Subject: Five-finger robot hand for our arms

Hello,

We build small robot arms and sell them from a catalogue to research labs and automation workshops. Customers keep asking for a five-finger dexterous hand, right-hand version, for picking, sorting and handling everyday objects. We expect to sell about 300 a year. It is a premium product: function comes before price, but we can't fund tooling meant for mass production.

Each finger must bend on its own. The thumb must swing across the palm and bend separately. A finger has to press with 25 N at the middle of its pad, and the thumb must hold 50 N when two fingers push against it. The flat, open hand must carry 10 kg spread over the four fingers. If the supply is cut, the grip must stay. The whole hand should close in 2 s or less.

Our arm leaves 410 g for the hand. From wrist face to longest fingertip it may measure 190 mm. Leaving out the spread thumb, it may be 85 mm wide and 50 mm deep.

The arm ends in a hollow spigot, 32 mm in diameter and 8 mm long. It is held by four radial M3 screws on the diagonals, 3.2 mm from the wrist face. The outside of the joint there is 38 mm. One four-pole M8 plug in the middle carries 24 V DC and CAN FD, and the hand may draw 65 W.

The hand works indoors in dry rooms, so it needn't be sealed. It should read the surface temperature of what it is about to grasp. Our customers repair things themselves: they must be able to change a single finger while the hand stays on the arm.

Please propose a design.

Kind regards

The designer's answer:

**What the grip asks of each joint**

1. **Load cases.** Six separate movements are needed: four fingers, thumb swing and thumb bend. Carrying 10 kg on four flat fingers puts 98 / 4 = 24.5 N on each, so it is the same case as the 25 N press. The longest finger sets the torque. Its middle joint is 34.3 mm from the base pin and the pad's middle is 28 mm further on.

2. **One drive per finger, two joints.** A motor in each joint would mean eleven. Five more of the small 11.4 g units would add 57 g, and a 12 mm motor fills a 12 mm finger. Instead, a rigid link from the fixed knuckle to the fingertip crosses the first segment and curls the tip by 86 to 88 degrees while the base turns 80. The link makes the tip turn 1.97 times as fast as the first segment when straight, so the base must supply 25 N × (34.3 + 28 × 1.97) mm = 2.24 N m.

**Holding on without current**

3. **Worm drives.** Tendons on pulleys of 6 mm radius would need 2240 / 6 = 373 N each, and still need a brake or a worm to hold it. A 1:1 bevel pair would pass on only the gearmotor's 0.37 N m, a sixth of the need. A single-start worm on a 20-tooth wheel gives 0.37 × 20 × 0.39 efficiency = 2.89 N m and resists being driven backwards. The motor may give this peak for 1 s, then the worm holds.

4. **Lead angle.** The finger worm has module 0.6 and 7 mm pitch diameter: atan(0.6 / 7) = 4.9 degrees. Good grease can bring friction below what this needs, so the gearmotors are ordered to hold at least 30 N mm unpowered. The thumb's worms are steeper, at atan(0.7 / 5.6) = 7.1 degrees, and also need the friction of their collars.

5. **Thrust.** At the peak, 2.89 N m / 6 mm = 482 N runs along the worm, and an estimated 690 N with the slipperiest grease. A 5 × 10 × 4 thrust ball bearing rated at 830 N static takes it, and passes it through a bush and shim into the gearmotor's threaded nose. The motor's own shaft floats in a socket and carries none of it.

6. **Wheels.** Case-hardened worms run on tinned phosphor bronze sectors. Each is cut down to seven or eight teeth and a hub. The bronze is meant to wear, and the sectors can be replaced.

**Four motors under four knuckles**

7. **Pitch.** Fingers are 12 mm wide at 18 mm pitch and fan out by 2 degrees from one to the next. The 15 mm motors therefore converge downward: 18 − 44.2 × sin 2° − 15 leaves about 1.5 mm between their lower ends. A larger motor would cost palm width.

8. **Finger as a module.** Knuckle, worm, motor and finger form one unit, held to the frame by two M2 screws. A torsion spring on the middle pin pulls the finger open and takes up play in pins and teeth.

**A thumb that swings and bends**

9. **Swing.** A 12 mm gearmotor lies across the lower palm and turns a forked bracket through 88 degrees. Its peak is 0.185 × 17 × 0.35 = 1.10 N m. With the thumb bent in, its pad is 36.7 mm from the swing axis, and that gives 30 N sideways. With the thumb spread it gives less.

10. **Bend.** The second 12 mm gearmotor lies in the thumb, and its worm walks round a sector fixed to the bracket. Two flat links bend the tip. At 12 degrees short of its closed end, 25 N asks 1.92 N m, and the peak is 0.35 × 21 × 0.35 = 2.57 N m. The 50 N case asks 3.84 N m, so the thumb holds it but can't push it.

11. **Plain thrust bushes.** Holding 50 N puts 3.84 N m / 7.35 mm = 522 N on the thumb's teeth, and an estimated 610 N at the worst angle. That is nearly three quarters of the ball bearing's static rating, and a knock could dent its races. Both thumb worms bear on bronze instead.

**Frame, skin and wiring**

12. **Frame.** One milled 7075 plate carries everything. It is 3.5 mm thick, and 6 mm in the field that leads down to its feet. With 100 N on the fingers, 152 mm above the wrist, the three thick webs beside the windows see 100 × (152 − 58) / 82.8 mm³ = 114 MPa. Local peaks are estimated at 210 MPa, still to be tested.

13. **Shells.** Four studs pass loads on the palm from the front shell to the frame, so shell and back cover can be PA12. The thumb's covers carry none of its drive's load and are PA12 too: they weigh 6.1 g, where aluminium would weigh 16.6 g. NBR pads on palm and digits give grip. An infrared sensor looks out through a sloping window in the palm.

14. **Electronics.** A main board on the frame is to hold the converters, controller and six motor bridges, which aren't drawn. A second board, stacked behind the swing motor, holds all nine sockets, open to the back. A 20 mm fan moves air through the palm. The thumb's lead is one 1.5 mm round cable, held by four sleeves and crossing each driven thumb axis in a free bow.

**Making 300 a year**

- Frame, knuckles, segments, fingertips and thumb bodies: milled 7075, anodised. Casting or metal injection tools would have to be paid for by 300 to 1,200 of each a year.
- Wrist flange: turned 6061.
- Finger links: milled 304 stainless. Thumb links: laser-cut from 304 sheet, with reamed eyes.
- Worms: turned 16MnCr5, case-hardened. Swing shaft, headed pins and link screws: turned 420 stainless, hardened.
- Bushes: turned phosphor bronze. Sectors: cut from the same bronze.
- Shells and thumb covers: printed PA12, painted, with no tool. Pads: moulded NBR.
- Finger springs: wound from spring steel wire. Boards: FR4, surface-mounted.
- Bought: gearmotors with encoders and leads, thrust bearings, shims, dowel and spring pins, screws, fan, sensor and connectors.

**Putting it together**

1. Load each knuckle from below: far bush, worm, thrust bearing, near bush, picked shim, gearmotor.
2. Join sector and first segment, add fingertip, spring and link, then pin the finger into its knuckle.
3. Build the swing drive and the thumb.
4. Screw flange, fan and main board to the frame, then the thumb and the four finger modules.
5. Stack the plug board, set the front shell over the flange, plug in nine leads from behind and close the back cover.

To change a finger, take off the back cover, pull the plugs, lift the front shell 3.3 mm clear of the flange and draw it forward. Then undo two screws. The hand stays on the arm.

**Check against the brief**

- Six separate movements: met, with a gearmotor and worm for each.
- 25 N at a finger pad: to be tested. At mid-pad it needs 2.24 N m straight and about 2.4 at the worst bend, against a calculated 2.89. It is driven for 1 s, then held. Full grip is near the short-life limit of the bronze flanks. How many such grips they last has to be worked out, and the buyer must be asked how many are needed; if they last too few, the teeth must grow.
- Thumb holding 50 N: to be tested.
- 10 kg on the flat hand: to be tested.
- Grip without supply: to be tested with the slipperiest grease.
- Closing in 2 s: to be tested. At no-load speed the fingers take 1.0 s, the swing 1.1 s and the thumb's bend 1.6 s.
- 410 g: missed. The estimate is about 442 g, still to be weighed. Metal gearing and six iron-core motors are the price of the grip. Before release, 32 g must come out elsewhere, first from the solid fingertips and the shells; whether they can spare that much has to be worked out. The model doesn't have this saving yet: its fingertips and shells are still at their full weight.
- Size: met, at 168 mm long, 73 mm wide and 42 mm deep, against 190, 85 and 50 mm.
- Wrist joint and plug: met, with a 32 mm bore 8 mm deep, 38 mm outside, four radial M3 holes 3.2 mm from the face, and a four-pole M8 plug that carries 65 / 24 = 2.7 A of its rated 4 A. CAN FD: to be tested, as its transceiver isn't drawn yet.
- 65 W: to be tested. The controller holds the six motor bridges on the 12 V rail to 4.8 A together, or 57.6 W, which leaves 7.4 W for losses and the electronics. Four fingers at 1.2 A use up the 4.8 A, so the thumb can't peak at the same moment.
- Temperature reading: sensor fitted, accuracy to be tested.
- Finger change on the arm: met, as the shell's lift of 3.3 mm clears the 3.2 mm that the flange reaches into it.
- Price: not costed, and neither are the moulds for the four kinds of pad.

There is no overload clutch. A push of about 830 N × 6 mm / 89.5 mm = 56 N on a straight finger's pad reaches the thrust bearing's static rating. This is still open: the knocks to expect in use have to be worked out, and if they are harder, the finger drive needs a larger bearing or a clutch. The open joints suit dry rooms only.

design.py (build123d, millimetres) builds the pieces and their assembly, and ends with product, the parts list, where each made piece names the folder of its shop programs. Its other words: bodies: what moves as one, the first standing still; joins: how the copies of a body hold; joints: a tree, each at 0 in the pose drawn; loops: pins that close a linkage; couples: gears, screws, belts and cables; springs: their two ends; cables: drawn only; order: each copy with the way it comes from, and how far; show: about six seconds of the product at work; stands: false if it is held, hung or bolted down; mounted: what a wall, door or bench holds; part_of: the larger machine; yearly: how many are made in a year; spec: the ratings, loads, sizes and flows of such a product; drives: what moves each axis; tools: tool points with their payload; tolerances: datums, sizes and fits that matter, by piece. Part 1 of 3:

FILE: design.py
"""Five-finger dexterous right hand: six worm drives move eleven joints.

z runs from the wrist face to the fingertips, x toward the thumb, and the palm faces -y.
The pieces of a digit are drawn with x along its pins, y toward its back and z toward its tip.
"""
import math
from functools import cache
from typing import NamedTuple

from build123d import *


# ---------------------------------------------------------------- fits and small parts
PRESS, RUN = 0.02, 0.03                 # interference and running play
LEAD_IN, MOUTH, EDGE_R = 0.3, 0.15, 0.5     # lead of what is pressed in, chamfer of its hole, blend of an outline's edges
BUSH_TAPER, BUSH_FLANGE, BUSH_FLANGE_T, FLANGE_ROOM = 0.1, 0.6, 0.4, 0.1      # a flange is so much wider than its bush
PIN, MAIN_PIN = 2, 3
PIN_SEAT = {PIN: 1.99, MAIN_PIN: 2.985}     # a dowel pin is half a percent tight in both of two thin aluminium cheeks, which stay under 300 MPa
CLEARANCE_HOLE = {1.6: 1.8, 2: 2.2, 2.5: 2.7}
PITCH = {1.6: 0.35, 2: 0.4, 2.5: 0.45, 3: 0.5}
CORE_D, CORE_PITCH, SUPPLY_CORE_D = 0.6, 0.65, 0.9      # PTFE-covered cores of AWG 28 and 24
CABLE_D, CABLE_R, SLEEVE = 1.5, 4.8, (2.5, 2.1, 2.7)    # the thumb's jacketed cable of six AWG 32 cores, its tightest bend, and the sleeves that hold it

# ---------------------------------------------------------------- worm drives
PRESSURE_ANGLE, TOOTH_SHIFT, BACKLASH, CROWN = 25, 0.25, 0.06, 0.01     # a wheel's flanks fall back by the crown toward their ends


class Worm(NamedTuple):
    """Single-start and right-handed. Its lengths are measured from the middle of its thread toward the gearmotor."""
    module: float
    pitch_r: float
    neck_d: float
    room_d: float           # the bore round it
    thread_to: float
    collar_from: float
    collar_to: float
    end: float
    motor_at: float         # the gearmotor's face

    lead = property(lambda self: math.pi * self.module)
    tip_r = property(lambda self: self.pitch_r + self.module)
    root_r = property(lambda self: self.pitch_r - 1.25 * self.module)


class Wheel(NamedTuple):
    """A sector of a worm wheel. Tooth 0 faces the worm."""
    worm: Worm
    teeth: int
    first_tooth: int
    last_tooth: int
    outside_r: float
    wrap: float             # the flanks follow the worm so far to each side; beyond, they fall back and let the grease in

    pitch_r = property(lambda self: self.worm.module * self.teeth / 2)
    centres = property(lambda self: self.pitch_r + TOOTH_SHIFT * self.worm.module + self.worm.pitch_r)
    throat_r = property(lambda self: self.centres - self.worm.pitch_r + self.worm.module)
    arc = property(lambda self: ((self.first_tooth - 0.5) * 360 / self.teeth, (self.last_tooth + 0.5) * 360 / self.teeth))


# Hardened, polished worms run on wheels of hard-drawn bronze, which bed in.
# A finger's grip of 25 N puts 390 N on its teeth: 750 MPa on the flanks (the mean, after ISO 14521) and 190 MPa in a root.
# The thumb holds 50 N against two fingers: 610 N on its coarser teeth, and 240 MPa in a root.
FINGER_WORM = Worm(module=0.6, pitch_r=3.5, neck_d=4.6, room_d=8.8, thread_to=3, collar_from=4.7, collar_to=5.2, end=10.7, motor_at=14.2)
THUMB_WORM = Worm(module=0.7, pitch_r=2.8, neck_d=3.8, room_d=7.4, thread_to=3.2, collar_from=5.3, collar_to=6.1, end=10.2, motor_at=13.9)
FINGER_WHEEL = Wheel(FINGER_WORM, teeth=20, first_tooth=-6, last_tooth=1, outside_r=6.9, wrap=2.3)
SWING_WHEEL = Wheel(THUMB_WORM, teeth=17, first_tooth=-5, last_tooth=1, outside_r=6.7, wrap=1.9)
THUMB_WHEEL = Wheel(THUMB_WORM, teeth=21, first_tooth=-4, last_tooth=2, outside_r=8.2, wrap=1.9)
CENTRES, SWING_CENTRES, THUMB_CENTRES = FINGER_WHEEL.centres, SWING_WHEEL.centres, THUMB_WHEEL.centres
SLOT_W, SIDE_PLAY, END_PLAY = 4.9, 0.04, 0.02       # a wheel's slot, its play in it, and the worm's play along its axis
SECTOR_BAND, FLANK_BAND = 0.02, 0.01    # plus or minus, on the faces that set the side play: those of a wheel; those of a slot, a fork or a base bush
SECTOR_W, RIM_CHAMFER, THROAT_R = SLOT_W - SIDE_PLAY, 0.15, 2.5
TOPPED_R = 6.45                         # a finger's last tooth is cut down, to pass under the link as far as the closed stop
WORM_JOURNAL, WORM_COLLAR = 5, 6.6
WORM_BUSH, FAR_AT = (3, 5, 1.6), 4      # bore, outside, length; distance from the worm's middle. This far bush takes the thrust of opening.
KNOCK_OUT, FAR_SHOULDER = 4.4, 0.4      # it stops on a shoulder, and a drift pushes all out again through that
FAR_END = FAR_AT + WORM_BUSH[2]
GEARHEAD_D, GEARHEAD_L, MOTOR_ROOM = 12, 10, 12.2
FINGER_MOTOR_D, FINGER_MOTOR_L, THUMB_MOTOR_D, THUMB_MOTOR_L = 15, 33, 12, 24       # lengths with gearhead and encoder
ENCODER_D, ENCODER_L, MOTOR_FLAT, MOTOR_FLAT_L = 8, 3, 1, 6
# Each gearmotor is centred by a pilot of 10 g6 in a seat that is cut in line with the worm's bushes, and its D shaft floats in the worm's socket.
NOSE_SEAT, NOSE_PILOT = 10, 9.99
SHAFT_D, SHAFT_FLAT, SHAFT_IN, SOCKET_PLAY = 3, 1, 3.2, 0.08
SOCKET = (SHAFT_D + SOCKET_PLAY, SHAFT_FLAT + SOCKET_PLAY / 2)
SOCKET_DEPTH, SOCKET_MOUTH, SOCKET_PILOT, CHIP_ROOM = 3.5, 3.5, 2.55, 0.5
THRUST_BEARING, NEAR_BUSH, SHIM = (WORM_JOURNAL, NOSE_SEAT, 4), (WORM_JOURNAL, NOSE_SEAT, 1.6), (WORM_JOURNAL, NOSE_SEAT, 0.2)     # F5-10M; the shim is picked for the end play
NEAR_FLOOR, NEAR_END = FINGER_WORM.collar_to - 0.3, FINGER_WORM.collar_to + THRUST_BEARING[2] + NEAR_BUSH[2]
NOSE_THREAD, FINE_PITCH, NOSE_THREAD_L, TAP_PAST = 10.5, 0.5, 2, 0.9        # M10.5 x 0.5, whose core is the seat; the tap goes so far past a thread's tip
# The thumb's two worms bear with their collars on plain thrust bushes, which no knock can brinell. Each is screwed home to a shoulder.
THRUST_WASHER = (WORM_JOURNAL, 7, 0.2)  # picked for the end play
THRUST_PILOT, THRUST_RELIEF, THRUST_THREAD, THRUST_SLOT = (8.5, 1), (8.3, 0.9), (9, 2.1), (1.2, 0.7)     # diameter and length; M9 x 0.5; width and depth
THRUST_AT, THRUST_L = THUMB_WORM.collar_to + THRUST_WASHER[2], THRUST_PILOT[1] + THRUST_RELIEF[1] + THRUST_THREAD[1]
THRUST_END = THRUST_AT + THRUST_L
PLAIN_NOSE_L, NOSE_FLAT, SET_SCREW, SET_SCREW_AT = 3.5, 4.5, (2.5, 3), 12       # their gearmotors carry no thrust: a set screw on a flat holds each
DRIVE_PIN, DRIVE_PIN_L = (1, 3.55), 8

# ---------------------------------------------------------------- fingers
FINGER_NAMES = ("little", "ring", "middle", "index")
FINGER_PITCH, FINGER_Y = 18, -1.5
FINGER_HEIGHTS = (91.3, 93.4, 94.1, 93.6)
FINGER_FAN = (-4, -2, 0, 2)
FINGER_RANGE, MIDDLE_RANGE = 80, 89
FINGER_W, FINGER_FRONT, FINGER_BACK, FINGER_EDGE = 12, -4.2, 10, 2
FIRST_L, LONG_FIRST_L = 29.3, 34.3      # base pin to middle pin, along the finger
FIRST_LENGTHS = (FIRST_L, FIRST_L, LONG_FIRST_L, FIRST_L)
MIDDLE_Y = 6.5
LINK_FOOT = (3.3, 8.3)                  # from the base pin
LINK_HEAD = (-3.6, 9)                   # from the middle pin
LINK_W, LINK_SHANK_W, LINK_FOOT_R, LINK_HEAD_R = 4.7, 3.7, 1.9, 2.3
TONGUE_W, FORK_W = 8.8, 9
KNUCKLE_TOP, KNUCKLE_FRONT, KNUCKLE_BACK = 10.2, -8.8, 14.7
KNUCKLE_FLOOR, KNUCKLE_SILL, KNUCKLE_WALL, KNUCKLE_POCKET_BACK = -7.2, -1.2, -6.6, 6.2      # the sill is the finger's closed stop: its tongue lands there
KNUCKLE_STEP, KNUCKLE_SEAT, KNUCKLE_FOOT, KNUCKLE_LEG = -10, -6.8, -17, 2.6
KNUCKLE_BOSS_TOP = -4.2
KNUCKLE_SCREWS, KNUCKLE_TAP = ((-3, -13.2), (3, -13.2)), 5.6
FIRST_ROOT, BRIDGE_BELOW, BRIDGE_BACK, FIRST_ABOVE = 10.7, 9.8, -1.3, 4.4
TONGUE_FRONT, TONGUE_WALL, HUB_R, SLOT_TOP = -2, -0.8, 3, 3.4
CHANNEL_FLOOR, TUNNEL_W, TUNNEL_FRONT, TUNNEL_FLOOR = 9, 6.5, -3.2, 12
EAR_W, EAR_R, TIP_ROOT, TIP_SLOT_TOP, TIP_SLOT_BACK = 8.6, 2.3, 4.6, 11.8, 2.6
FINGER_BUSH, BASE_BUSH = (PIN, 3, 4.2), (MAIN_PIN, 4, FORK_W - SIDE_PLAY)      # bore, outside, length
# A torsion spring on each middle pin pulls the finger open, and so keeps its pins and teeth on the flanks that carry the grip.
# The two finger bushes are its arbor. It gives 4.1 to 7.5 N mm, at 720 to 1290 MPa: a safety of 1.3 at a million closures.
SPRING_WIRE, SPRING_LEG, SPRING_LEAN = 0.4, 9, 57       # the upper leg leans forward along the ear
SPRING_R, SPRING_TURNS, SPRING_PRELOAD, SPRING_FOOT, SPRING_W = 1.8, 10, 110, 7, 4.4    # mean radius, preload in degrees, lower leg, width between the legs
SPRING_HOOK, SPRING_HOOK_R, SPRING_HOLE = 1.5, 0.6, 0.7     # its end is hooked into the ear
CUTTER_R = 2.4                          # upright inside corners of pockets
SMALL_R = 1.2                           # inside corners of side outlines
# Fingertip sections: z, half width, front, back, corner radius, from the middle pin
TIP_ROWS = ((-3, 6, -7.9, 3.3, 2.2), (3, 6, -7.9, 3.5, 2.2), (9, 6, -8.2, 3.7, 2.2), (15, 6, -8.9, 3.3, 2.2), (21, 6, -9.9, 2.2, 2.2),
            (26, 5.9, -10.9, 0.6, 2.2), (29.7, 5.7, -11.4, -0.9, 2.2), (33, 5.3, -11.5, -2.3, 2.2), (35.6, 4.6, -11, -3.5, 2.1),
            (37.5, 3.8, -10.1, -4.6, 1.8), (38.8, 2.8, -9, -5.6, 1.3), (39.6, 1.8, -7.9, -6.4, 0.6))
PAD_FROM, LITTLE_SHORTER = 14.9, 4.2
PAD_LINE = ((-13, PAD_FROM), (-6.4, PAD_FROM, 4), (-3.8, 22.7, 14), (-5.1, 32.5, 30), (-7.4, 41))
PAD_GROOVES, LITTLE_PAD_GROOVES, GROOVE_W, GROOVE_DEPTH = 13, 10, 0.5, 0.4
PAD_KEY, PAD_KEY_AT, PAD_KEY_FLOOR = (5, 9), 23.5, -2.1

# ---------------------------------------------------------------- thumb
SWING_AT, SWING_RANGE = (21.3, -11, 31.3), 88
SWING_STOPS = (-1, 94)                  # flat faces of housing and bracket meet there, before the thumb's covers reach the shells
SWING_BUSH, LOWER_SWING_BUSH = (4.5, 5.5, 2.1), (3.5, 4.5, 2.1)
SWING_HEAD, SWING_KEY, SWING_TOE = (6.5, 4.6), (SWING_BUSH[0], 3.6), 3      # the shaft's head and the sector's seat (round, across flats), and its lower end
SWING_HUB_R = 3.3
BLOCK_H, BLOCK_FRONT, BLOCK_END, BLOCK_WALL, BLOCK_EDGE = 9.3, -7, 3.7, 1.2, 0.7
SWING_FLANGE_H, SWING_FLANGE_FROM, SWING_FLANGE_TO = 14, -10.1, -6.35
SWING_SCREW, SWING_DOWEL, SWING_DOWEL_DEPTH = (-3.7, 0), (-3.7, -4.8), 2.2      # y, z from the swing axis
# Two long screws through the middle of the frame's plate, behind the short one, keep the whole joint face shut under the thumb's load.
TIE_SCREWS, TIE_SCREW_L, TIE_SCREW_IN, TIE_HEAD_ROOM = ((-0.5, -4.7), (-0.5, 4.7)), 35, 3.6, 4.8
SWING_BOSS_TO, SWING_STOP_L, SWING_SLOT_FLOOR = -4.6, 2.5, -6.9
SWING_WINDOW_FROM, SWING_WINDOW_H, SWING_WINDOW_FLOOR, SWING_CORNER = -5.6, 7.6, 3.5, 1.6
BRACKET_W, BRACKET_H, FORK_H, FORK_DEPTH, FORK_R, BRACKET_WEB, BRACKET_END = 12, 14.4, 9.6, 8.1, 0.8, 0.8, 14
HOOK_FROM, HOOK_W, HOOK_GAP, HOOK_T, HOOK_L, HOOK_R, HOOK_INNER_R = 2.4, 2.7, SLEEVE[1], 1.1, 8, 1, 0.6
CABLE_DOWN_X, CABLE_HEADINGS, SCOOP_D = 9.6, (235, 200), 3.175      # the cable comes down the bracket's back, turns under it in a scoop, and on into the hook
THUMB_PIVOT = (12.2, 4.3)               # out and up from the swing axis
THUMB_OPEN, THUMB_SHUT, THUMB_STOP = 43, 12, 13     # at the stop the housing's heel lands on the bracket
HEEL_REACH, HEEL_H, FOOT_R = 4.6, 1.5, 3
# The sector stands between two ribs of the bracket, and a spring pin in pure shear takes its torque there.
THUMB_KEY_PIN, KEY_PIN_L, KEY_RIB = (-0.9, -4.5), 10, (-6.2, -3.1)      # from the base pin
THUMB_LINK_FOOT = (4, -1.9)             # from the base pin
THUMB_TIP_PIVOT = (35.5, 28.6)          # from the base pin
THUMB_LINK_HEAD = (-6.4, 3.4)           # from the tip's pin
DRIVE_LEAN, COVER_LEAN = 28, 34
HOUSING_W, HOUSING_NARROW, HOUSING_BACK, LUG_R, LUG_GAP = 12, 8.6, 19.3, 3, 6.8
THUMB_BUSH = (MAIN_PIN, 4, 1.8)         # two at the base and two at the tip
THUMB_LINK_T, THUMB_LINK_GAP, THUMB_LINK_PIN_L = 1.52, 0.1, 16
COVER_INNER, COVER_OUTER, COVER_ROOM, COVER_WALLS, COVER_BEVEL = -4.2, 25.3, 8.2, (-3.1, 22.7), 0.7
COVER_SECTION = ((9.4, COVER_INNER, 1.2), (11, 12, 60), (9.8, COVER_OUTER, 6))
COVER_SIDE = ((-6, 5.1), (2.6, 3.2, 8), (11, -5.3, 5), (27, 5.4), (27, 35.4), (21.6, 39, 2), (13.2, 34.6, 2.5), (4, 38.7, 12), (-6, 35.2))
COVER_SCREWS, COVER_SEAT, COVER_BORE, COVER_BOSS_R = ((-0.7, 31.2), (15.2, 2.9)), 7, 4, 2.8
THUMB_TIP_W, THUMB_TONGUE_W, THUMB_EYE_R, THUMB_CHEEK_FRONT = 18.8, 8.4, 2.7, -2.9
CHEEK_SLOT, CHEEK_SLOT_AT, CHEEK_SLOT_DEPTH = (1.2, 2.4), (7.9, 1.3), 0.6       # in the front of each cheek
THUMB_ROWS = ((-4, 9.4, -9.6, 4.2, 2.4), (2, 9.4, -9.6, 5.7, 2.4), (8, 9.4, -9.6, 6.4, 2.4), (14, 9.4, -9.7, 5.9, 2.4), (20, 9.4, -9.9, 4.6, 2.4),
              (26, 9.3, -10.5, 2.5, 2.4), (32, 9.1, -11.4, -0.6, 2.4), (38, 8.6, -12.5, -4, 2.4), (42.3, 7.9, -13.2, -6.4, 2.3),
              (45.7, 6.9, -13.5, -8.4, 2), (48.2, 5.6, -13.4, -10.1, 1.4), (49.8, 3.7, -13, -11.6, 0.6))
THUMB_PAD_LINE = ((-16, 19.3), (-8.2, 19.3, 4), (-3.7, 29, 11), (-9.4, 40.5, 40), (-12.9, 51.5))
THUMB_PAD_GROOVES = 17
THUMB_KEY, THUMB_KEY_AT, THUMB_KEY_FLOOR = (11, 12), 27, -2.6
THUMB_CORE, THUMB_CORE_TOP = (12, 5.2), 15      # lightening pocket
BASE_PIN_HEAD, TIP_PIN_HEAD, TIP_PIN_CUP = (4.4, 3.2), (5.4, 1.7), (3.8, 0.9)
LINK_SCREW_D, LINK_SCREW_HEAD, LINK_SCREW_THREAD, LINK_SCREW_SLOT = 3, 3.6, 3.6, (0.8, 0.45)     # its head lies flush; the slot is as wide as a slitting wheel

# ---------------------------------------------------------------- palm and wrist
WRIST_D, COLLAR_D, COLLAR_FROM, COLLAR_TO = 38, 40, 6.5, 7.8
WRIST_BORE, WRIST_BORE_DEPTH, SPIGOT_D, FLANGE_H = 32, 8, 35.5, 11      # bore H7 for the arm's spigot
WRIST_SCREW, WRIST_SCREW_Z = 3, 3.2     # four radial M3 holes on the diagonals
SOCKET_THREAD, SOCKET_PITCH, SOCKET_HEX = 10, 0.75, (11, 2.5)       # M8 connector, IEC 61076-2-104, set from inside
COUNTERSINK = 5.6                       # ISO 10642 M2.5, so that the arm's spigot reaches the floor
FOOT_SCREWS = tuple((x, y) for x in (-10, 10) for y in (-8, 1.4))
# Palm sections: z, half width, front, back, radii at the front left, the front right and the back
PALM_ROWS = ((COLLAR_TO, 20, -20, 20, 19.8, 19.8, 19.8), (9.2, 20.5, -20.1, 20, 19.7, 19.7, 19.7), (10.7, 22, -20.2, 20, 19.2, 19.2, 19),
             (12.6, 24.3, -20.4, 19.9, 18.5, 18.5, 17.5), (15, 26.6, -20.6, 19.6, 17.7, 17.7, 16), (18, 28.8, -20.8, 19.2, 17, 17, 14.6),
             (22, 31, -21.1, 18.7, 16, 16, 13.2), (27, 32.6, -21.3, 18.3, 15, 15.2, 12.1), (34, 33.6, -21.4, 18, 13.4, 14.3, 11.4),
             (43, 34.4, -21.1, 18, 11.9, 13.4, 10.9), (55, 35.3, -20.2, 18, 10.3, 12.5, 10), (69, 36.2, -19.1, 18, 9, 11.8, 9.3),
             (84, 36.5, -18.1, 18, 8.5, 11.5, 9), (99, 36.5, -17.4, 18, 8.5, 11.5, 9))
WALL, LAP, SEAM_GAP = 2, 1.8, 0.3
SHELL_LIFT = FLANGE_H - COLLAR_TO + 0.1         # the shell comes off over the spigot, with the hand still on the arm
SEAM_LEFT, SEAM_RIGHT = 11, -0.5
RIM_Z, RIM_CROWN_X, RIM_ARCH, RIM_RISE, RIM_BEVEL = 86.7, 5, 260, 100, 0.7
NOTCH = ((45, 51.5), (33.2, 51.5, 0.8), (31, 47, 5.5), (3.5, 47, 6), (3.5, 33, 25), (10.5, 21, 25), (17, 15, 4), (45, 15))
PALM_PAD = ((-35, 77.5, 8), (-2, 83.2, 150), (28.6, 80.3, 8), (28.2, 50.8, 5.5), (-0.3, 50.6, 9), (-0.3, 28.8, 9), (-27.6, 29, 11))
PAD_SUNK, PAD_PROUD, PALM_GROOVE_DEPTH, PAD_MARGIN = 0.9, 0.45, 0.6, 1.9
RIB_CENTRE, RIB_FIRST, RIB_PITCH, RIB_GROOVE, RIB_COUNT, RIB_SLANT = (8.4, 42), 11.2, 2.3, 1.3, 18, 3
VENT_ROWS = ((5.9, 45.1, 5), (1.2, 47.1, 6), (-5.9, 45.4, 5))       # y and z of each row's top slot, and its number of slots
VENT_STEP, VENT_L, VENT_W, VENT_SLANT = (-0.35, -2.95), 5.2, 0.9, 43
WINDOW = ((-10.4, 27.2, 1.5), (4.3, 27.2, 1.5), (4.3, 17, 10), (3.4, 12.8, 1.5), (-6.8, 12.8, 1.5))
WINDOW_APEX, WINDOW_WALL, SHELL_EDGE = (-13.4, 19.8), 1.3, 0.5
EYE_SIZE, EYE_X = (8.6, 5.2, 3.2), -1.1
FRAME_FRONT, FRAME_BACK, FOOT_BACK, FOOT_TOP, ARCH_W, ARCH_TOP = -11.8, -8.3, 4.6, 24.8, 13, 21.6
FOOT_GUSSET, FOOT_STEP, FRAME_FILLET = 3.5, (6, 23.8), 3.2        # under the swing motor, and lower under its housing
FRAME_BOSS_FROM, FRAME_BOSS_FRONT, SWING_SCREW_SEAT, FRAME_DOWEL_DEPTH = 6.2, -17.5, 8.3, 3.2
FRAME_RIB, FRAME_RIB_FRONT = (-21.5, 22.3, 16, 73), -14.3       # the thick field that carries the fingers' moment down into the feet
SCREW_ROOM, KEY_WAY = 9, (6.35, 1.1)    # the swing screw is laid into a pocket, and its key comes along a round groove in that field
FRAME_BAY = (-12.3, 23.7)               # left side and top of the bay in it, for the shell's window
FRAME_WINDOWS = ((-10, 61, 15, 18), (11, 62, 15, 16))     # x, z, width, height
FOOT_TAP = 6
FAN, FAN_T, FAN_HOLES, FAN_AT = 20, 6, 16, (-21.5, 1.9, 33)
FAN_LUG, FAN_EAR = (3, 4.2), 2
BOARD_Y, BOARD_T, BOARD_HOLE = -6.3, 1, 3
BOARD_OUTLINE = ((-18, 38.8, 1), (13.2, 38.8, 1), (13.2, 47.5, 1), (29, 47.5, 1), (29, 73, 1), (-28, 73, 1), (-28, 47.5, 1), (-18, 47.5, 1))
BOARD_SCREWS = ((-24.5, 69.5), (25.5, 69.5), (25.5, 51), (-24.5, 51))
# All sockets stand on a board of their own, behind the swing motor, where they lie open as soon as the back cover is off.
PLUG_BOARD_HALF = ((6, 18.5, 1), (6, 14, 1), (12.2, 14, 1), (12.2, 25.2, 1), (20.5, 25.2, 1), (20.5, 42, 1), (16.7, 45.9, 1))
AXIS_SOCKETS = ((-15, 38.5), (-5, 38.5), (5, 38.5), (15, 38.5), (-15, 30), (15, 30))    # four fingers, swing, thumb
POWER_SOCKET, FAN_SOCKET, EYE_SOCKET = (0, 23.8), (-4.5, 32), (4, 32)
PLUG_H, POWER_PLUG_H = 6.4, 7.2         # with the plug in
HEADER_AT, HEADER_PINS, HEADER_PITCH, HEADER_SOCKET_H = (-3, 42.2), 20, 1.27, 4.4       # two rows
STANDOFF_HEX, STANDOFF_H, STANDOFF_THREAD = 3.5, 7, 4.5
UPPER_POSTS, LOWER_POSTS = ((-17.6, 78.6), (17.7, 80)), ((-9.6, 21), (9.6, 21))
PALM_STUDS, STUD_GAP = ((0.5, 55), (0.5, 67), (-12, 43), (16, 50.6)), 0.2       # pass the grip from the shell to the frame
POST_D, POST_HEAD_D, POST_SEAT, INSERT_D, INSERT_L = 4.4, 6.6, 15.2, 3, 4


# ---------------------------------------------------------------- sketches and lofts
def polar(radius, angle):
    return radius * math.cos(math.radians(angle)), radius * math.sin(math.radians(angle))


def turned(point, angle):
    return tuple(Vector(*point).rotate(Axis.Z, angle))[:2]


def contour(plane, circles):
    """A face inside a belt that runs anticlockwise round circles (u, v, r); r < 0 is a hollow, no r a sharp corner."""
    circles = [(Vector(c[0], c[1]), c[2] if len(c) > 2 else 0) for c in circles]
    runs = []
    for (a, ra), (b, rb) in zip(circles, circles[1:] + circles[:1]):
        way = (b - a).normalized().rotate(Axis.Z, -math.degrees(math.asin((rb - ra) / (b - a).length)))
        out = Vector(way.Y, -way.X)
        runs.append((a + out * ra, b + out * rb, way))
    with BuildSketch(plane) as sketch:
        with BuildLine():
            for (start, end, way), (following, _, _) in zip(runs, runs[1:] + runs[:1]):
                Line(start, end)
                if (following - end).length > 1e-6:
                    TangentArc(end, following, tangent=way)
        make_face()
    return sketch.sketch


def outline(plane, corners):
    """A face inside corners (u, v), each rounded if it has a radius as its third number."""
    points = [Vector(c[0], c[1]) for c in corners]
    if sum(p.cross(q).Z for p, q in zip(points, points[1:] + points[:1])) < 0:
        return outline(plane, corners[::-1])
    circles = []
    for k, corner in enumerate(corners):
        radius = corner[2] if len(corner) > 2 else 0
        back, on = (points[k - 1] - points[k]).normalized(), (points[(k + 1) % len(points)] - points[k]).normalized()
        centre = points[k] + (back + on) * (radius / abs(back.cross(on).Z)) if radius else points[k]
        circles.append((centre.X, centre.Y, math.copysign(radius, on.cross(back).Z)))
    return contour(plane, circles)


def mirrored(half):
    """The corners of a symmetric outline from those of its +u half."""
    return [*half, *((-c[0], *c[1:]) for c in half[::-1])]


def rectangle(plane, u0, u1, v0, v1, radius=0):
    return outline(plane, [(u0, v0, radius), (u1, v0, radius), (u1, v1, radius), (u0, v1, radius)])


def disc(plane, diameter, *places):
    with BuildSketch(plane) as sketch:
        with Locations(*(places or [(0, 0)])):
            Circle(diameter / 2)
    return sketch.sketch


def flatted(plane, diameter, flat):
    """A round with one flat, which faces -v."""
    with BuildSketch(plane) as sketch:
        Circle(diameter / 2)
        with Locations((0, -flat)):
            Rectangle(diameter, diameter, align=(Align.CENTER, Align.MAX), mode=Mode.SUBTRACT)
    return sketch.sketch


def double_flatted(plane, diameter, across):
    """A round with two flats, which face v and -v."""
    with BuildSketch(plane) as sketch:
        Circle(diameter / 2)
        Rectangle(diameter, across, mode=Mode.INTERSECT)
    return sketch.sketch


def blended(face, half, radius, chosen=lambda point: True):
    """A prism to both sides of a face, with the chosen edges of its two ends rounded."""
    with BuildPart() as prism:
        extrude(face, half, both=True)
        ends = prism.faces().filter_by(Plane(face.face()))
        fillet([edge for end in ends for edge in end.edges() if chosen(edge @ 0.5)], radius)
    return prism.part


def side(x=0):
    """The plane across x, with u = y and v = z."""
    return Plane.YZ.offset(x)


def front(y=0):
    """The plane across y, with u = x and v = z; it faces -y."""
    return Plane.XZ.offset(-y)


def level(z=0):
    return Plane.XY.offset(z)


def evened(rows, count=24):
    """Rows at even steps, on curves that pass through the given ones and never overshoot them."""
    steps = [math.hypot(b[0] - a[0], 2 * max(abs(v - u) for u, v in zip(a[1:4], b[1:4]))) ** 0.6 for a, b in zip(rows, rows[1:])]
    rates = [[(v - u) / h for u, v in zip(a, b)] for a, b, h in zip(rows, rows[1:], steps)]
    slopes = [rates[0], *([2 * p * q / (p + q) if p * q > 0 else 0 for p, q in zip(a, b)] for a, b in zip(rates, rates[1:])), rates[-1]]
    result = []
    for i in range(count):
        s, k = i * sum(steps) / (count - 1), 0
        while k < len(steps) - 1 and s > steps[k]:
            s, k = s - steps[k], k + 1
        t, h = s / steps[k], steps[k]
        result.append([(1 + 2 * t) * (1 - t) ** 2 * a + t * (1 - t) ** 2 * h * p + t * t * (3 - 2 * t) * b + t * t * (t - 1) * h * q
                       for a, b, p, q in zip(rows[k], rows[k + 1], slopes[k], slopes[k + 1])])
    return result


def row_at(rows, z):
    rows = evened(rows, 100)
    a, b = next((a, b) for a, b in zip(rows, rows[1:]) if b[0] >= z)
    return [u + (v - u) * (z - a[0]) / (b[0] - a[0]) for u, v in zip(a, b)]


@cache
def lofted(rows, inset=0):
    """A smooth body through rounded sections (z, half width, front, back, radii); with inset, the body that far inside it."""
    rows, sections = evened(rows), []
    for k, (z, half, y0, y1, *radii) in enumerate(rows):
        below, above = rows[max(k - 1, 0)], rows[min(k + 1, len(rows) - 1)]
        d_half, d0, d1 = (inset * min(math.hypot(1, (above[i] - below[i]) / (above[0] - below[0])), 1.7) for i in (1, 2, 3))
        half, y0, y1 = half - d_half, y0 + d0, max(y1 - d1, y0 + d0 + 0.5)
        left, right, back = (min(max(r - inset, 0.15), half - 0.1, (y1 - y0) / 2 - 0.05) for r in (radii * 3)[:3])
        sections.append(outline(level(z), [(-half, y0, left), (half, y0, right), (half, y1, back), (-half, y1, back)]))
    return Solid.make_loft([s.face().outer_wire() for s in sections])


# ---------------------------------------------------------------- worm drives
def far_seat(worm, start, through):
    """Half section (radius, distance toward the far bush) of the worm's room and the far bush's seat."""
    room, far = worm.room_d / 2, WORM_BUSH[1] / 2
    return [(room, start), (room, FAR_AT), (far + MOUTH, FAR_AT), (far, FAR_AT + MOUTH), (far, FAR_END), (KNOCK_OUT / 2, FAR_END), (KNOCK_OUT / 2, through), (0, through)]


def finger_seats(through):
    """One seat takes the thrust bearing, the near bush and the gearmotor's pilot; its mouth is tapped."""
    face, seat = -FINGER_WORM.motor_at, NOSE_SEAT / 2
    tapped = face + NOSE_THREAD_L + TAP_PAST
    return [(0, face), (NOSE_THREAD / 2, face), (NOSE_THREAD / 2, tapped), (seat, tapped), (seat, -NEAR_FLOOR), *far_seat(FINGER_WORM, -NEAR_FLOOR, through)]


THRUST_TAPPED = THRUST_END - THRUST_THREAD[1] - TAP_PAST


def thumb_seats(through):
    """The gearmotor's seat, and under it the thread, the seat and the shoulder of the thrust bush."""
    face, nose, thread_r, pilot = -THUMB_WORM.motor_at, NOSE_SEAT / 2, THRUST_THREAD[0] / 2, THRUST_PILOT[0] / 2
    return [(0, face), (nose + MOUTH, face), (nose, face + MOUTH), (nose, -THRUST_END), (thread_r, -THRUST_END), (thread_r, -THRUST_TAPPED), (pilot, -THRUST_TAPPED), (pilot, -THRUST_AT),
            *far_seat(THUMB_WORM, -THRUST_AT, through)]


def worm_far_side(worm):
    journal, neck, shoulder = WORM_BUSH[0] / 2, worm.neck_d / 2, FAR_AT - END_PLAY
    return [(journal - MOUTH, FAR_END + LEAD_IN), (journal, FAR_END), (journal, shoulder), (neck, shoulder), (neck, worm.thread_to), (worm.tip_r, worm.thread_to)]


def worm_near_side(worm):
    journal = WORM_JOURNAL / 2
    return [(journal - MOUTH, -worm.end), (journal, LEAD_IN - worm.end), (journal, -worm.collar_to), (WORM_COLLAR / 2, -worm.collar_to)]


def worm_gap(worm, radius):
    """Half the width of the worm's groove at that radius."""
    return worm.lead / 4 + (radius - worm.pitch_r) * math.tan(math.radians(PRESSURE_ANGLE))


def worm_shaft(worm):
    root, over, neck = worm.root_r, worm.tip_r + 0.2, worm.neck_d / 2
    section = outline(front(), [(root, -worm_gap(worm, root)), (over, -worm_gap(worm, over)), (over, worm_gap(worm, over)), (root, worm_gap(worm, root))])
    one_turn = Solid.sweep(section.face(), Wire([Edge.make_helix(worm.lead, worm.lead, worm.pitch_r)]), is_frenet=True)
    with BuildPart() as groove:         # it faces the sector at z = 0
        add([one_turn.moved(Pos(0, 0, (turn + 0.25) * worm.lead)) for turn in range(-3, 3)])
        extrude(rectangle(level(), -5, 5, -5, 5), worm.thread_to + 0.2, both=True, mode=Mode.INTERSECT)
    with BuildPart() as shaft:
        revolve(outline(front(), [(0, FAR_END + LEAD_IN), *worm_far_side(worm), (worm.tip_r, -worm.thread_to), (neck, -worm.thread_to), (neck, -worm.collar_from), (WORM_COLLAR / 2, -worm.collar_from),
                                  *worm_near_side(worm)[::-1], (SOCKET_MOUTH / 2, -worm.end), (0, SOCKET_MOUTH / 2 - worm.end)]), Axis.Z)
        add(groove.part, mode=Mode.SUBTRACT)
        extrude(flatted(level(-worm.end), *SOCKET), SOCKET_DEPTH, dir=(0, 0, 1), mode=Mode.SUBTRACT)
        extrude(disc(level(-worm.end), SOCKET_PILOT, (0, (SOCKET[0] / 2 - SOCKET[1]) / 2)), SOCKET_DEPTH + CHIP_ROOM, mode=Mode.SUBTRACT)     # chip room of the broach
    return shaft.part


def make_worm():
    return worm_shaft(FINGER_WORM)


def make_thumb_worm():
    return worm_shaft(THUMB_WORM)


def gap_flank(wheel, z, way):
    """One flank of the space about the x axis, at that height and from the root outward, as the worm's thread rolls through it."""
    worm, slope = wheel.worm, math.tan(math.radians(PRESSURE_ANGLE))
    screw, rolling, play = worm.lead / (2 * math.pi), wheel.centres - wheel.pitch_r, BACKLASH / 2 + CROWN * (z / wheel.wrap) ** 2
    root, tip = (math.sqrt(radius ** 2 - z ** 2) for radius in (worm.pitch_r + 1.25 * worm.module, worm.tip_r))
    points = []
    for depth in (root, *(tip + (worm.root_r - tip) * k / 4 for k in range(5))):        # from the worm's axis
        radius = math.hypot(z, depth)
        along = screw * math.asin(z / radius) + way * (worm.lead / 2 - worm_gap(worm, radius) + play)
        touch = along if depth == root else (depth - rolling) / (screw * z / radius ** 2 + way * slope * depth / radius)
        points.append(turned((wheel.centres - depth, touch), math.degrees((along - touch) / wheel.pitch_r)))
    return points


def tooth_gap(wheel):
    """The space between two teeth, which wraps round the worm."""
    half, twist = SECTOR_W / 2 + 0.3, math.degrees(1 / (wheel.teeth * wheel.worm.pitch_r))
    with BuildPart() as gap:
        for z in (-half, *(wheel.wrap * k / 3 for k in range(-3, 4)), half):
            wrapped = min(max(z, -wheel.wrap), wheel.wrap)
            left, right = gap_flank(wheel, wrapped, 1), gap_flank(wheel, wrapped, -1)
            with BuildSketch(level(z).rotated((0, 0, twist * (z - wrapped)))):
                with BuildLine():
                    Polyline(left[1], left[0], right[0], right[1])
                    Spline(right[1:])
                    Line(right[-1], left[-1])
                    Spline(left[:0:-1])
                make_face()
        loft()
    return gap.part


def sector_blank(wheel):
    """Half section of a wheel's blank, before its throat; the chamfer leads it into its slot."""
    return [(0, SECTOR_W / 2), (wheel.outside_r - RIM_CHAMFER, SECTOR_W / 2), (wheel.outside_r, SECTOR_W / 2 - RIM_CHAMFER)]


def sector(wheel, hub, bore, *holes):
    """A worm wheel about z, cut down to its teeth and a hub; tooth 0 stands on +x."""
    half, (start, end), under = sector_blank(wheel), wheel.arc, wheel.pitch_r - 1.3 * wheel.worm.module
    with BuildPart() as part:
        revolve(outline(front(), [*half, *((r, -z) for r, z in half[::-1])]), Axis.Z)
        if wheel.outside_r > wheel.throat_r:
            revolve(disc(front(), 2 * THROAT_R, (wheel.throat_r + THROAT_R, 0)), Axis.Z, mode=Mode.SUBTRACT)
        kept = [*(polar(wheel.centres, start + (end - start) * k / 4) for k in range(5)), polar(under, end), *hub, polar(under, start)]
        extrude(contour(level(), kept), SECTOR_W, both=True, mode=Mode.INTERSECT)
        gap = tooth_gap(wheel)
        for k in range(wheel.first_tooth, wheel.last_tooth + 2):
            add(gap.rotate(Axis.Z, (k - 0.5) * 360 / wheel.teeth), mode=Mode.SUBTRACT)
        extrude(bore, SECTOR_W, both=True, mode=Mode.SUBTRACT)
        for diameter, place in holes:
            extrude(disc(level(), diameter, place), SECTOR_W, both=True, mode=Mode.SUBTRACT)
    return part.part


FINGER_SECTOR_HOLES, TOPPED_AT = ((PIN, DRIVE_PIN),), FINGER_WHEEL.last_tooth * 360 / FINGER_WHEEL.teeth
THUMB_SECTOR_KEY = turned(THUMB_KEY_PIN, DRIVE_LEAN)
THUMB_SECTOR_HOLES = ((PIN, THUMB_SECTOR_KEY), (CLEARANCE_HOLE[2], turned(THUMB_LINK_FOOT, DRIVE_LEAN)))      # the links' pin passes freely
SWING_HOLE = tuple(size - PRESS for size in SWING_KEY)      # a dry press fit, so that no compound comes near the bushes


def make_finger_sector():
    with BuildPart() as part:
        add(sector(FINGER_WHEEL, [(*DRIVE_PIN, 1.65), (-1.85, 3.85, -SMALL_R), (0, 0, HUB_R)], disc(level(), BASE_BUSH[1]), *FINGER_SECTOR_HOLES))
        extrude(rectangle(level().rotated((0, 0, TOPPED_AT)), TOPPED_R, CENTRES, -1, 1), SECTOR_W, both=True, mode=Mode.SUBTRACT)
    return part.part


def make_swing_sector():
    return sector(SWING_WHEEL, [(0, 0, SWING_HUB_R)], double_flatted(level().rotated((0, 0, 90)), *SWING_HOLE))


def make_thumb_sector():
    return sector(THUMB_WHEEL, [(1.9, 2.2, 2.2), (0, 0, 2.6), (*THUMB_SECTOR_KEY, 1.7)], disc(level(), MAIN_PIN + RUN), *THUMB_SECTOR_HOLES)


def bush_profile(bore, outside, length, flanged=False, grip=PRESS):
    """The outside of a bush, from the tapered end that goes in first."""
    r, flange, under = (outside + grip) / 2, (outside + BUSH_FLANGE) / 2, length - BUSH_FLANGE_T
    return [(r - BUSH_TAPER, 0), (r, LEAD_IN), *([(r, under), (flange, under), (flange, length)] if flanged else [(r, length)])]


def bush(bore, outside, length, **fit):
    with BuildPart() as sleeve:
        revolve(outline(front(), [(0, 0), *bush_profile(bore, outside, length, **fit), (0, length)]), Axis.Z)
        extrude(disc(level(), bore + RUN), length, mode=Mode.SUBTRACT)
    return sleeve.part


def flange_seat(size):
    """The diameter of the counterbore in which a flanged bush stops flush."""
    return size[1] + BUSH_FLANGE + FLANGE_ROOM


def make_worm_bush():
    return bush(*WORM_BUSH)


def make_near_bush():
    """A sliding fit in the bearing's seat."""
    return bush(*NEAR_BUSH, grip=-PRESS)


THRUST_THREAD_FROM = THRUST_PILOT[1] + THRUST_RELIEF[1]
THRUST_PILOT_R = (THRUST_PILOT[0] - PRESS) / 2


def make_thrust_bush():
    """The worm's collar bears on its face at z = 0."""
    relief, thread_r = THRUST_RELIEF[0] / 2, THRUST_THREAD[0] / 2
    with BuildPart() as sleeve:
        revolve(outline(front(), [(0, 0), (THRUST_PILOT_R - MOUTH, 0), (THRUST_PILOT_R, MOUTH), (THRUST_PILOT_R, THRUST_PILOT[1]), (relief, THRUST_PILOT[1]), (relief, THRUST_THREAD_FROM),
                                  (thread_r, THRUST_THREAD_FROM), (thread_r, THRUST_L), (0, THRUST_L)]), Axis.Z)
        extrude(disc(level(), WORM_JOURNAL + RUN), THRUST_L, mode=Mode.SUBTRACT)
        extrude(rectangle(level(THRUST_L), -5, 5, -THRUST_SLOT[0] / 2, THRUST_SLOT[0] / 2), THRUST_SLOT[1], dir=(0, 0, -1), mode=Mode.SUBTRACT)      # for a slotted-nut driver
    return sleeve.part


def make_base_bush():
    """Recessed platens leave it equally proud of both sides of the tongue: its ends hold the finger, and so its wheel, in the worm's plane."""
    return bush(*BASE_BUSH)


def make_finger_bush():
    return bush(*FINGER_BUSH, flanged=True)


def make_thumb_bush():
    return bush(*THUMB_BUSH, flanged=True)


def make_swing_bush():
    return bush(*SWING_BUSH, flanged=True)


def make_lower_swing_bush():
    return bush(*LOWER_SWING_BUSH, flanged=True)


# ---------------------------------------------------------------- fingers
def knuckle_side():
    return outline(side(), [
        (KNUCKLE_SEAT, KNUCKLE_FOOT), (KNUCKLE_LEG, KNUCKLE_FOOT), (KNUCKLE_LEG, -FINGER_WORM.motor_at), (16, -FINGER_WORM.motor_at), (16, 4.6), (FINGER_BACK, KNUCKLE_TOP, 2),
        (FINGER_FRONT, KNUCKLE_TOP, 2.7), (FINGER_FRONT, 1.7, 4), (KNUCKLE_FRONT, -3.4, 0.6), (KNUCKLE_FRONT, KNUCKLE_STEP), (KNUCKLE_SEAT, KNUCKLE_STEP)])


def make_knuckle_block():
    half = FINGER_W / 2
    with BuildPart() as block:
        extrude(outline(level(KNUCKLE_FOOT), mirrored([(half, KNUCKLE_FRONT, 0.8), (half, 9.6, 2), (2.8, KNUCKLE_BACK, 2.5)])), KNUCKLE_TOP - KNUCKLE_FOOT, dir=(0, 0, 1))
        extrude(disc(level(KNUCKLE_FOOT), FINGER_W, (0, CENTRES)), KNUCKLE_BOSS_TOP - KNUCKLE_FOOT)
        add(blended(knuckle_side(), half, EDGE_R, lambda p: p.Z > KNUCKLE_STEP + 1 and p.Y < KNUCKLE_BACK), mode=Mode.INTERSECT)
        extrude(rectangle(level(KNUCKLE_FLOOR), -FORK_W / 2, FORK_W / 2, KNUCKLE_WALL, KNUCKLE_POCKET_BACK, CUTTER_R), 20, dir=(0, 0, 1), mode=Mode.SUBTRACT)
        extrude(rectangle(level(KNUCKLE_SILL), -FORK_W / 2, FORK_W / 2, KNUCKLE_FRONT, 0), 20, dir=(0, 0, 1), mode=Mode.SUBTRACT)
        revolve(outline(front(CENTRES), finger_seats(KNUCKLE_TOP + 1)), Axis((0, CENTRES, 0), (0, 0, 1)), mode=Mode.SUBTRACT)
        extrude(disc(side(), PIN_SEAT[MAIN_PIN]), half, both=True, mode=Mode.SUBTRACT)
        extrude(disc(side(), PIN_SEAT[PIN], LINK_FOOT), half, both=True, mode=Mode.SUBTRACT)
        extrude(disc(front(KNUCKLE_SEAT), 2, *KNUCKLE_SCREWS), -KNUCKLE_TAP, mode=Mode.SUBTRACT)
        extrude(disc(front(KNUCKLE_SEAT), 2 - PITCH[2], *KNUCKLE_SCREWS), -KNUCKLE_TAP - 1, mode=Mode.SUBTRACT)
    return block.part


def first_side(length):
    top, bridge = length + FIRST_ABOVE, length - BRIDGE_BELOW
    return outline(side(), [(FINGER_FRONT, FIRST_ROOT, 1.2), (FINGER_BACK, FIRST_ROOT, 1.2), (FINGER_BACK, top), (3, top, 3.2), (BRIDGE_BACK, bridge, SMALL_R), (FINGER_FRONT, bridge, 0.6)])


def tongue_side():
    """The tongue stands between the knuckle's cheeks and passes in front of the link's pin."""
    return contour(side(), [(0, 0, HUB_R), (*DRIVE_PIN, 2), (3.1, 6.4, -SMALL_R), (3.1, FIRST_ROOT - SMALL_R, -SMALL_R), (4.5, FIRST_ROOT), (4.5, FIRST_ROOT + 1),
                            (TONGUE_FRONT, FIRST_ROOT + 1), (TONGUE_FRONT - SMALL_R, 2.8, -SMALL_R)])


def first_segment(length):
    half, top, bridge = FINGER_W / 2, length + FIRST_ABOVE, length - BRIDGE_BELOW
    with BuildPart() as segment:
        extrude(rectangle(level(FIRST_ROOT), -half, half, FINGER_FRONT, FINGER_BACK, FINGER_EDGE), top - FIRST_ROOT, dir=(0, 0, 1))
        add(blended(first_side(length), half, EDGE_R), mode=Mode.INTERSECT)
        add(blended(tongue_side(), TONGUE_W / 2, EDGE_R, lambda p: p.Z < FIRST_ROOT + 0.1))       # the blend leads it into the fork
        extrude(rectangle(front(CHANNEL_FLOOR), -FORK_W / 2 + 0.05, FORK_W / 2 - 0.05, bridge, top + 5, CUTTER_R), FINGER_W + 3, dir=(0, -1, 0), mode=Mode.SUBTRACT)
        extrude(rectangle(level(TUNNEL_FLOOR), -TUNNEL_W / 2, TUNNEL_W / 2, TUNNEL_FRONT, CHANNEL_FLOOR, 3.2), length, dir=(0, 0, 1), mode=Mode.SUBTRACT)
        extrude(rectangle(front(TONGUE_WALL), -SLOT_W / 2, SLOT_W / 2, -8, TUNNEL_FLOOR + 2.5, CUTTER_R), FINGER_W, dir=(0, 1, 0), mode=Mode.SUBTRACT)
        extrude(rectangle(side(), -5, 5, -5, SLOT_TOP), SLOT_W / 2, both=True, mode=Mode.SUBTRACT)
        extrude(disc(side(), BASE_BUSH[1]), half, both=True, mode=Mode.SUBTRACT)
        extrude(disc(side(), PIN, DRIVE_PIN), half, both=True, mode=Mode.SUBTRACT)
        extrude(disc(side(), PIN_SEAT[PIN], (MIDDLE_Y, length)), half, both=True, mode=Mode.SUBTRACT)
    return segment.part


def make_first_segment():
    return first_segment(FIRST_L)


def make_long_first_segment():
    return first_segment(LONG_FIRST_L)


def link_head(length):
    """The link's upper pin, from its lower one."""
    return MIDDLE_Y + LINK_HEAD[0] - LINK_FOOT[0], length + LINK_HEAD[1] - LINK_FOOT[1]


def finger_link(length):
    """Its shank is narrower than its eyes, and lets the spring's leg pass."""
    y, z = link_head(length)
    with BuildPart() as link:
        extrude(contour(side(), [(0, 0, LINK_FOOT_R), (3.1, 3.4, -1.6), (y + 2.8, z - 3.6, -1.6), (y, z, LINK_HEAD_R), (y - 2.7, z - 3.4, -1.6), (-2.2, 3, -1.6)]), LINK_W / 2, both=True)
        for way in (1, -1):
            extrude(rectangle(side(way * LINK_SHANK_W / 2), -5, 5, LINK_FOOT_R, z - LINK_HEAD_R), LINK_W, dir=(way, 0, 0), mode=Mode.SUBTRACT)
        extrude(disc(side(), PIN + RUN, (0, 0), (y, z)), LINK_W, both=True, mode=Mode.SUBTRACT)
    return link.part


def make_finger_link():
    return finger_link(FIRST_L)


def make_long_finger_link():
    return finger_link(LONG_FIRST_L)


# Where the spring's legs leave its coil, and where they end, as (y, z) from the middle pin; the lower one lies on the channel's floor.
SPRING_SPLAY = math.degrees(math.asin((CHANNEL_FLOOR - MIDDLE_Y - SPRING_WIRE / 2) / math.hypot(SPRING_R, SPRING_FOOT)) - math.atan2(SPRING_R, SPRING_FOOT))
SPRING_LOWER = (polar(SPRING_R, SPRING_SPLAY), turned((SPRING_R, -SPRING_FOOT), SPRING_SPLAY))
SPRING_UPPER = (polar(SPRING_R, SPRING_LEAN), turned((SPRING_R, SPRING_LEG), SPRING_LEAN))

def make_finger_spring():
    x, r = SPRING_W / 2, SPRING_WIRE / 2
    with BuildLine() as upper:
        FilletPolyline((x, *SPRING_UPPER[0]), (x, *SPRING_UPPER[1]), (x + SPRING_HOOK, *SPRING_UPPER[1]), radius=SPRING_HOOK_R)
    with BuildLine() as lower:
        Line((-x, *SPRING_LOWER[0]), (-x, *SPRING_LOWER[1]))
    with BuildPart() as spring:
        revolve(rectangle(level(), -x - r - 0.02, x + r + 0.02, SPRING_R - r - 0.02, SPRING_R + r + 0.02, r / 2), Axis.X)
        for leg in (upper.wire(), lower.wire()):
            sweep(disc(Plane(leg @ 0, z_dir=leg % 0), SPRING_WIRE), leg)
    return spring.part


def shortened(rows, column, by):
    """The little finger's rows: all above the pad's lower edge is drawn together."""
    factor = 1 - by / (TIP_ROWS[-1][0] - PAD_FROM)
    return tuple((*row[:column], min(row[column], PAD_FROM + (row[column] - PAD_FROM) * factor), *row[column + 1:]) for row in rows)


def pad_zone(line, shift=0):
    """In side view, all that lies in front of a pad's bonding face."""
    return outline(side(), [*((y - shift, z + shift, *r) for y, z, *r in line), (line[0][0] - 4, line[-1][1] + shift)])


def pad_key(size, at, floor):
    return rectangle(front(floor), -size[0] / 2, size[0] / 2, at - size[1] / 2, at + size[1] / 2, CUTTER_R)


def pad_body(rows, line, grooves):
    """A pad without its key. The grooves cross its face and draw together over its sides."""
    first, last = line[0][1] + 1.4, rows[-1][0] - 1.7
    with BuildPart() as cuts:
        for k in range(grooves):
            z, slope = first + (last - first) * k / (grooves - 1), math.tan(math.radians(36 - 42 * k / (grooves - 1)))
            face, half = row_at(rows, z)[2], GROOVE_W / 2
            middle = [(face - 3, z, half + 0.45), (face - 0.1, z, half + 0.45), (face + 0.6, z, half - 0.05), (face + 9, z + 8.4 * slope, half + 0.1)]
            extrude(outline(side(), [*((y, h - w) for y, h, w in middle), *((y, h + w) for y, h, w in middle[::-1])]), 12, both=True)
        extrude(pad_zone(line, 0.8), 13, both=True, mode=Mode.INTERSECT)
        add(lofted(rows, GROOVE_DEPTH), mode=Mode.SUBTRACT)
    with BuildPart() as pad:
        add(lofted(rows))
        extrude(pad_zone(line), 12, both=True, mode=Mode.INTERSECT)
        add(cuts.part, mode=Mode.SUBTRACT)
    return pad.part


def pad(rows, line, grooves, key, key_at, key_floor):
    with BuildPart() as rubber:
        extrude(pad_key((key[0] - 0.1, key[1] - 0.1), key_at, key_floor - 0.1), key_floor - line[1][0] + 0.8, dir=(0, -1, 0))
        add(pad_body(rows, line, grooves))
    return rubber.part


def fingertip(shorter):
    half = FINGER_W / 2
    with BuildPart() as tip:
        add(lofted(shortened(TIP_ROWS, 0, shorter)))
        extrude(pad_zone(shortened(PAD_LINE, 1, shorter)), FINGER_W, both=True, mode=Mode.SUBTRACT)
        extrude(pad_key(PAD_KEY, PAD_KEY_AT - shorter / 3, PAD_KEY_FLOOR), FINGER_W, dir=(0, -1, 0), mode=Mode.SUBTRACT)
        extrude(contour(side(), [(0, 0, EAR_R), (2.6, TIP_ROOT - SMALL_R, -SMALL_R), (6, TIP_ROOT), (6, 45), (-13, 45), (-13, 7.4), (-8.6, 7.4)]),
                FINGER_W, both=True, mode=Mode.INTERSECT)
        for way in (1, -1):     # the shoulders, which fold onto the first segment's sloping edges
            extrude(outline(side(way * EAR_W / 2), [(7, -5), (7, TIP_ROOT), (2.1, TIP_ROOT, 1), (-6, 8.2, 4), (-12, 9), (-12, -5)]), half, dir=(way, 0, 0), mode=Mode.SUBTRACT)
            extrude(disc(side(way * EAR_W / 2), flange_seat(FINGER_BUSH)), -way * BUSH_FLANGE_T, mode=Mode.SUBTRACT)
        extrude(rectangle(level(TIP_SLOT_TOP), -SLOT_W / 2, SLOT_W / 2, -14, TIP_SLOT_BACK, CUTTER_R), 16, dir=(0, 0, -1), mode=Mode.SUBTRACT)
        extrude(rectangle(side(), -5, 6, -5, TIP_ROOT), SLOT_W / 2, both=True, mode=Mode.SUBTRACT)
        extrude(disc(side(), FINGER_BUSH[1]), half, both=True, mode=Mode.SUBTRACT)
        extrude(disc(side(), PIN_SEAT[PIN], LINK_HEAD), FINGER_W, both=True, mode=Mode.SUBTRACT)
        extrude(disc(side(), SPRING_HOLE, SPRING_UPPER[1]), half, mode=Mode.SUBTRACT)
    return tip.part


def make_fingertip():
    return fingertip(0)


def make_little_fingertip():
    return fingertip(LITTLE_SHORTER)


def make_finger_pad():
    return pad(TIP_ROWS, PAD_LINE, PAD_GROOVES, PAD_KEY, PAD_KEY_AT, PAD_KEY_FLOOR)


def make_little_finger_pad():
    return pad(shortened(TIP_ROWS, 0, LITTLE_SHORTER), shortened(PAD_LINE, 1, LITTLE_SHORTER), LITTLE_PAD_GROOVES, PAD_KEY, PAD_KEY_AT - LITTLE_SHORTER / 3, PAD_KEY_FLOOR)


# ---------------------------------------------------------------- thumb swing; all three pieces have their origin on the swing axis
SWING_LUG_FRONT, SWING_BACK, SWING_BOSS_BACK = 5.8, SWING_CENTRES + 4.7, SWING_CENTRES + 6.2
BRACKET_LINK_PIN, BRACKET_KEY_PIN = (tuple(a + b for a, b in zip(THUMB_PIVOT, pin)) for pin in (THUMB_LINK_FOOT, THUMB_KEY_PIN))


def swing_stop(angle, distance, y):
    """The point at that y on a face that lies so far from the axis and has turned through that angle."""
    return (distance + y * math.sin(math.radians(angle))) / math.cos(math.radians(angle)), y


def swing_block_plan():
    """The lug's end is the stop for the floor of the bracket's fork."""
    return outline(level(), [(SWING_FLANGE_TO - 1, BLOCK_FRONT), (BLOCK_END, BLOCK_FRONT, 2.2), (BLOCK_END, 1.5, 3), (2.3, SWING_LUG_FRONT, SMALL_R),
                             swing_stop(SWING_STOPS[0], FORK_DEPTH, SWING_LUG_FRONT), (*swing_stop(SWING_STOPS[0], FORK_DEPTH, SWING_BACK), 1), (SWING_FLANGE_TO - 1, SWING_BACK)])


TIE_TAP = TIE_SCREW_IN + 2 * PITCH[2.5]


def make_swing_housing():
    seat, nose, face, slot = FRAME_BACK - SWING_AT[1], BLOCK_FRONT - 0.3, -THUMB_WORM.motor_at, SLOT_W / 2
    stop = swing_stop(SWING_STOPS[1] + 90, BRACKET_W / 2, nose)     # for the sides of the bracket's arms
    with BuildPart() as housing:
        add(blended(swing_block_plan(), BLOCK_H / 2, BLOCK_EDGE, lambda p: p.X > SWING_FLANGE_TO))
        extrude(outline(level(), [(SWING_FLANGE_FROM, nose, 0.8), (*stop, 0.5), (SWING_FLANGE_TO, nose + SWING_STOP_L), (SWING_FLANGE_TO, 2.4, SMALL_R), (SWING_BOSS_TO, 4.7, 0.8),
                                  (SWING_BOSS_TO, SWING_BOSS_BACK, 0.8), (face, SWING_BOSS_BACK, 0.8), (face, seat), (SWING_FLANGE_FROM, seat)]), SWING_FLANGE_H / 2, both=True)
        for floor, back, corner in ((SWING_SLOT_FLOOR, SWING_LUG_FRONT, CUTTER_R), (SWING_BOSS_TO, SWING_WINDOW_FLOOR, SMALL_R)):
            extrude(rectangle(side(floor), BLOCK_FRONT + BLOCK_WALL, back, -slot, slot, corner), 16, dir=(1, 0, 0), mode=Mode.SUBTRACT)
        extrude(rectangle(front(SWING_WINDOW_FLOOR), SWING_WINDOW_FROM, FAR_AT - 0.2, -SWING_WINDOW_H / 2, SWING_WINDOW_H / 2, SWING_CORNER), 14, dir=(0, 1, 0), mode=Mode.SUBTRACT)
        revolve(outline(level(), [(along, SWING_CENTRES + r) for r, along in thumb_seats(FORK_DEPTH)]), Axis((0, SWING_CENTRES, 0), (1, 0, 0)), mode=Mode.SUBTRACT)
        extrude(disc(level(), SET_SCREW[0], (-SET_SCREW_AT, SWING_CENTRES)), SWING_FLANGE_H, mode=Mode.SUBTRACT)
        for way, size in ((1, SWING_BUSH), (-1, LOWER_SWING_BUSH)):
            extrude(disc(level(), size[1]), way * BLOCK_H, mode=Mode.SUBTRACT)
            extrude(disc(level(way * BLOCK_H / 2), flange_seat(size)), -way * BUSH_FLANGE_T, mode=Mode.SUBTRACT)
        extrude(disc(side(SWING_FLANGE_FROM), 2.5, SWING_SCREW), SWING_SLOT_FLOOR - SWING_FLANGE_FROM, mode=Mode.SUBTRACT)
        extrude(disc(side(SWING_FLANGE_FROM), 2.5, *TIE_SCREWS), TIE_TAP, mode=Mode.SUBTRACT)
        extrude(disc(side(SWING_FLANGE_FROM), 2.5 - PITCH[2.5], *TIE_SCREWS), TIE_TAP + 1.6 * PITCH[2.5], mode=Mode.SUBTRACT)
        extrude(disc(side(SWING_FLANGE_FROM), PIN + RUN, SWING_DOWEL), SWING_DOWEL_DEPTH + 0.5, mode=Mode.SUBTRACT)
    return housing.part


# The cable's corner under the bracket's back edge. The scoop's plane stands across the cable where that starts to bend, with its origin at the bend's centre.
CABLE_CORNER, CABLE_WAYS = Vector(CABLE_DOWN_X, (BRACKET_W + SLEEVE[1]) / 2, -(BRACKET_H + SLEEVE[1]) / 2), [Vector(*polar(1, angle)) for angle in CABLE_HEADINGS]
SCOOP = Plane(CABLE_CORNER + (CABLE_WAYS[0] + Vector(0, 0, 1)) * CABLE_R, x_dir=-CABLE_WAYS[0], z_dir=(0, 0, -1))
SCOOP_R = CABLE_R + CABLE_D / 2
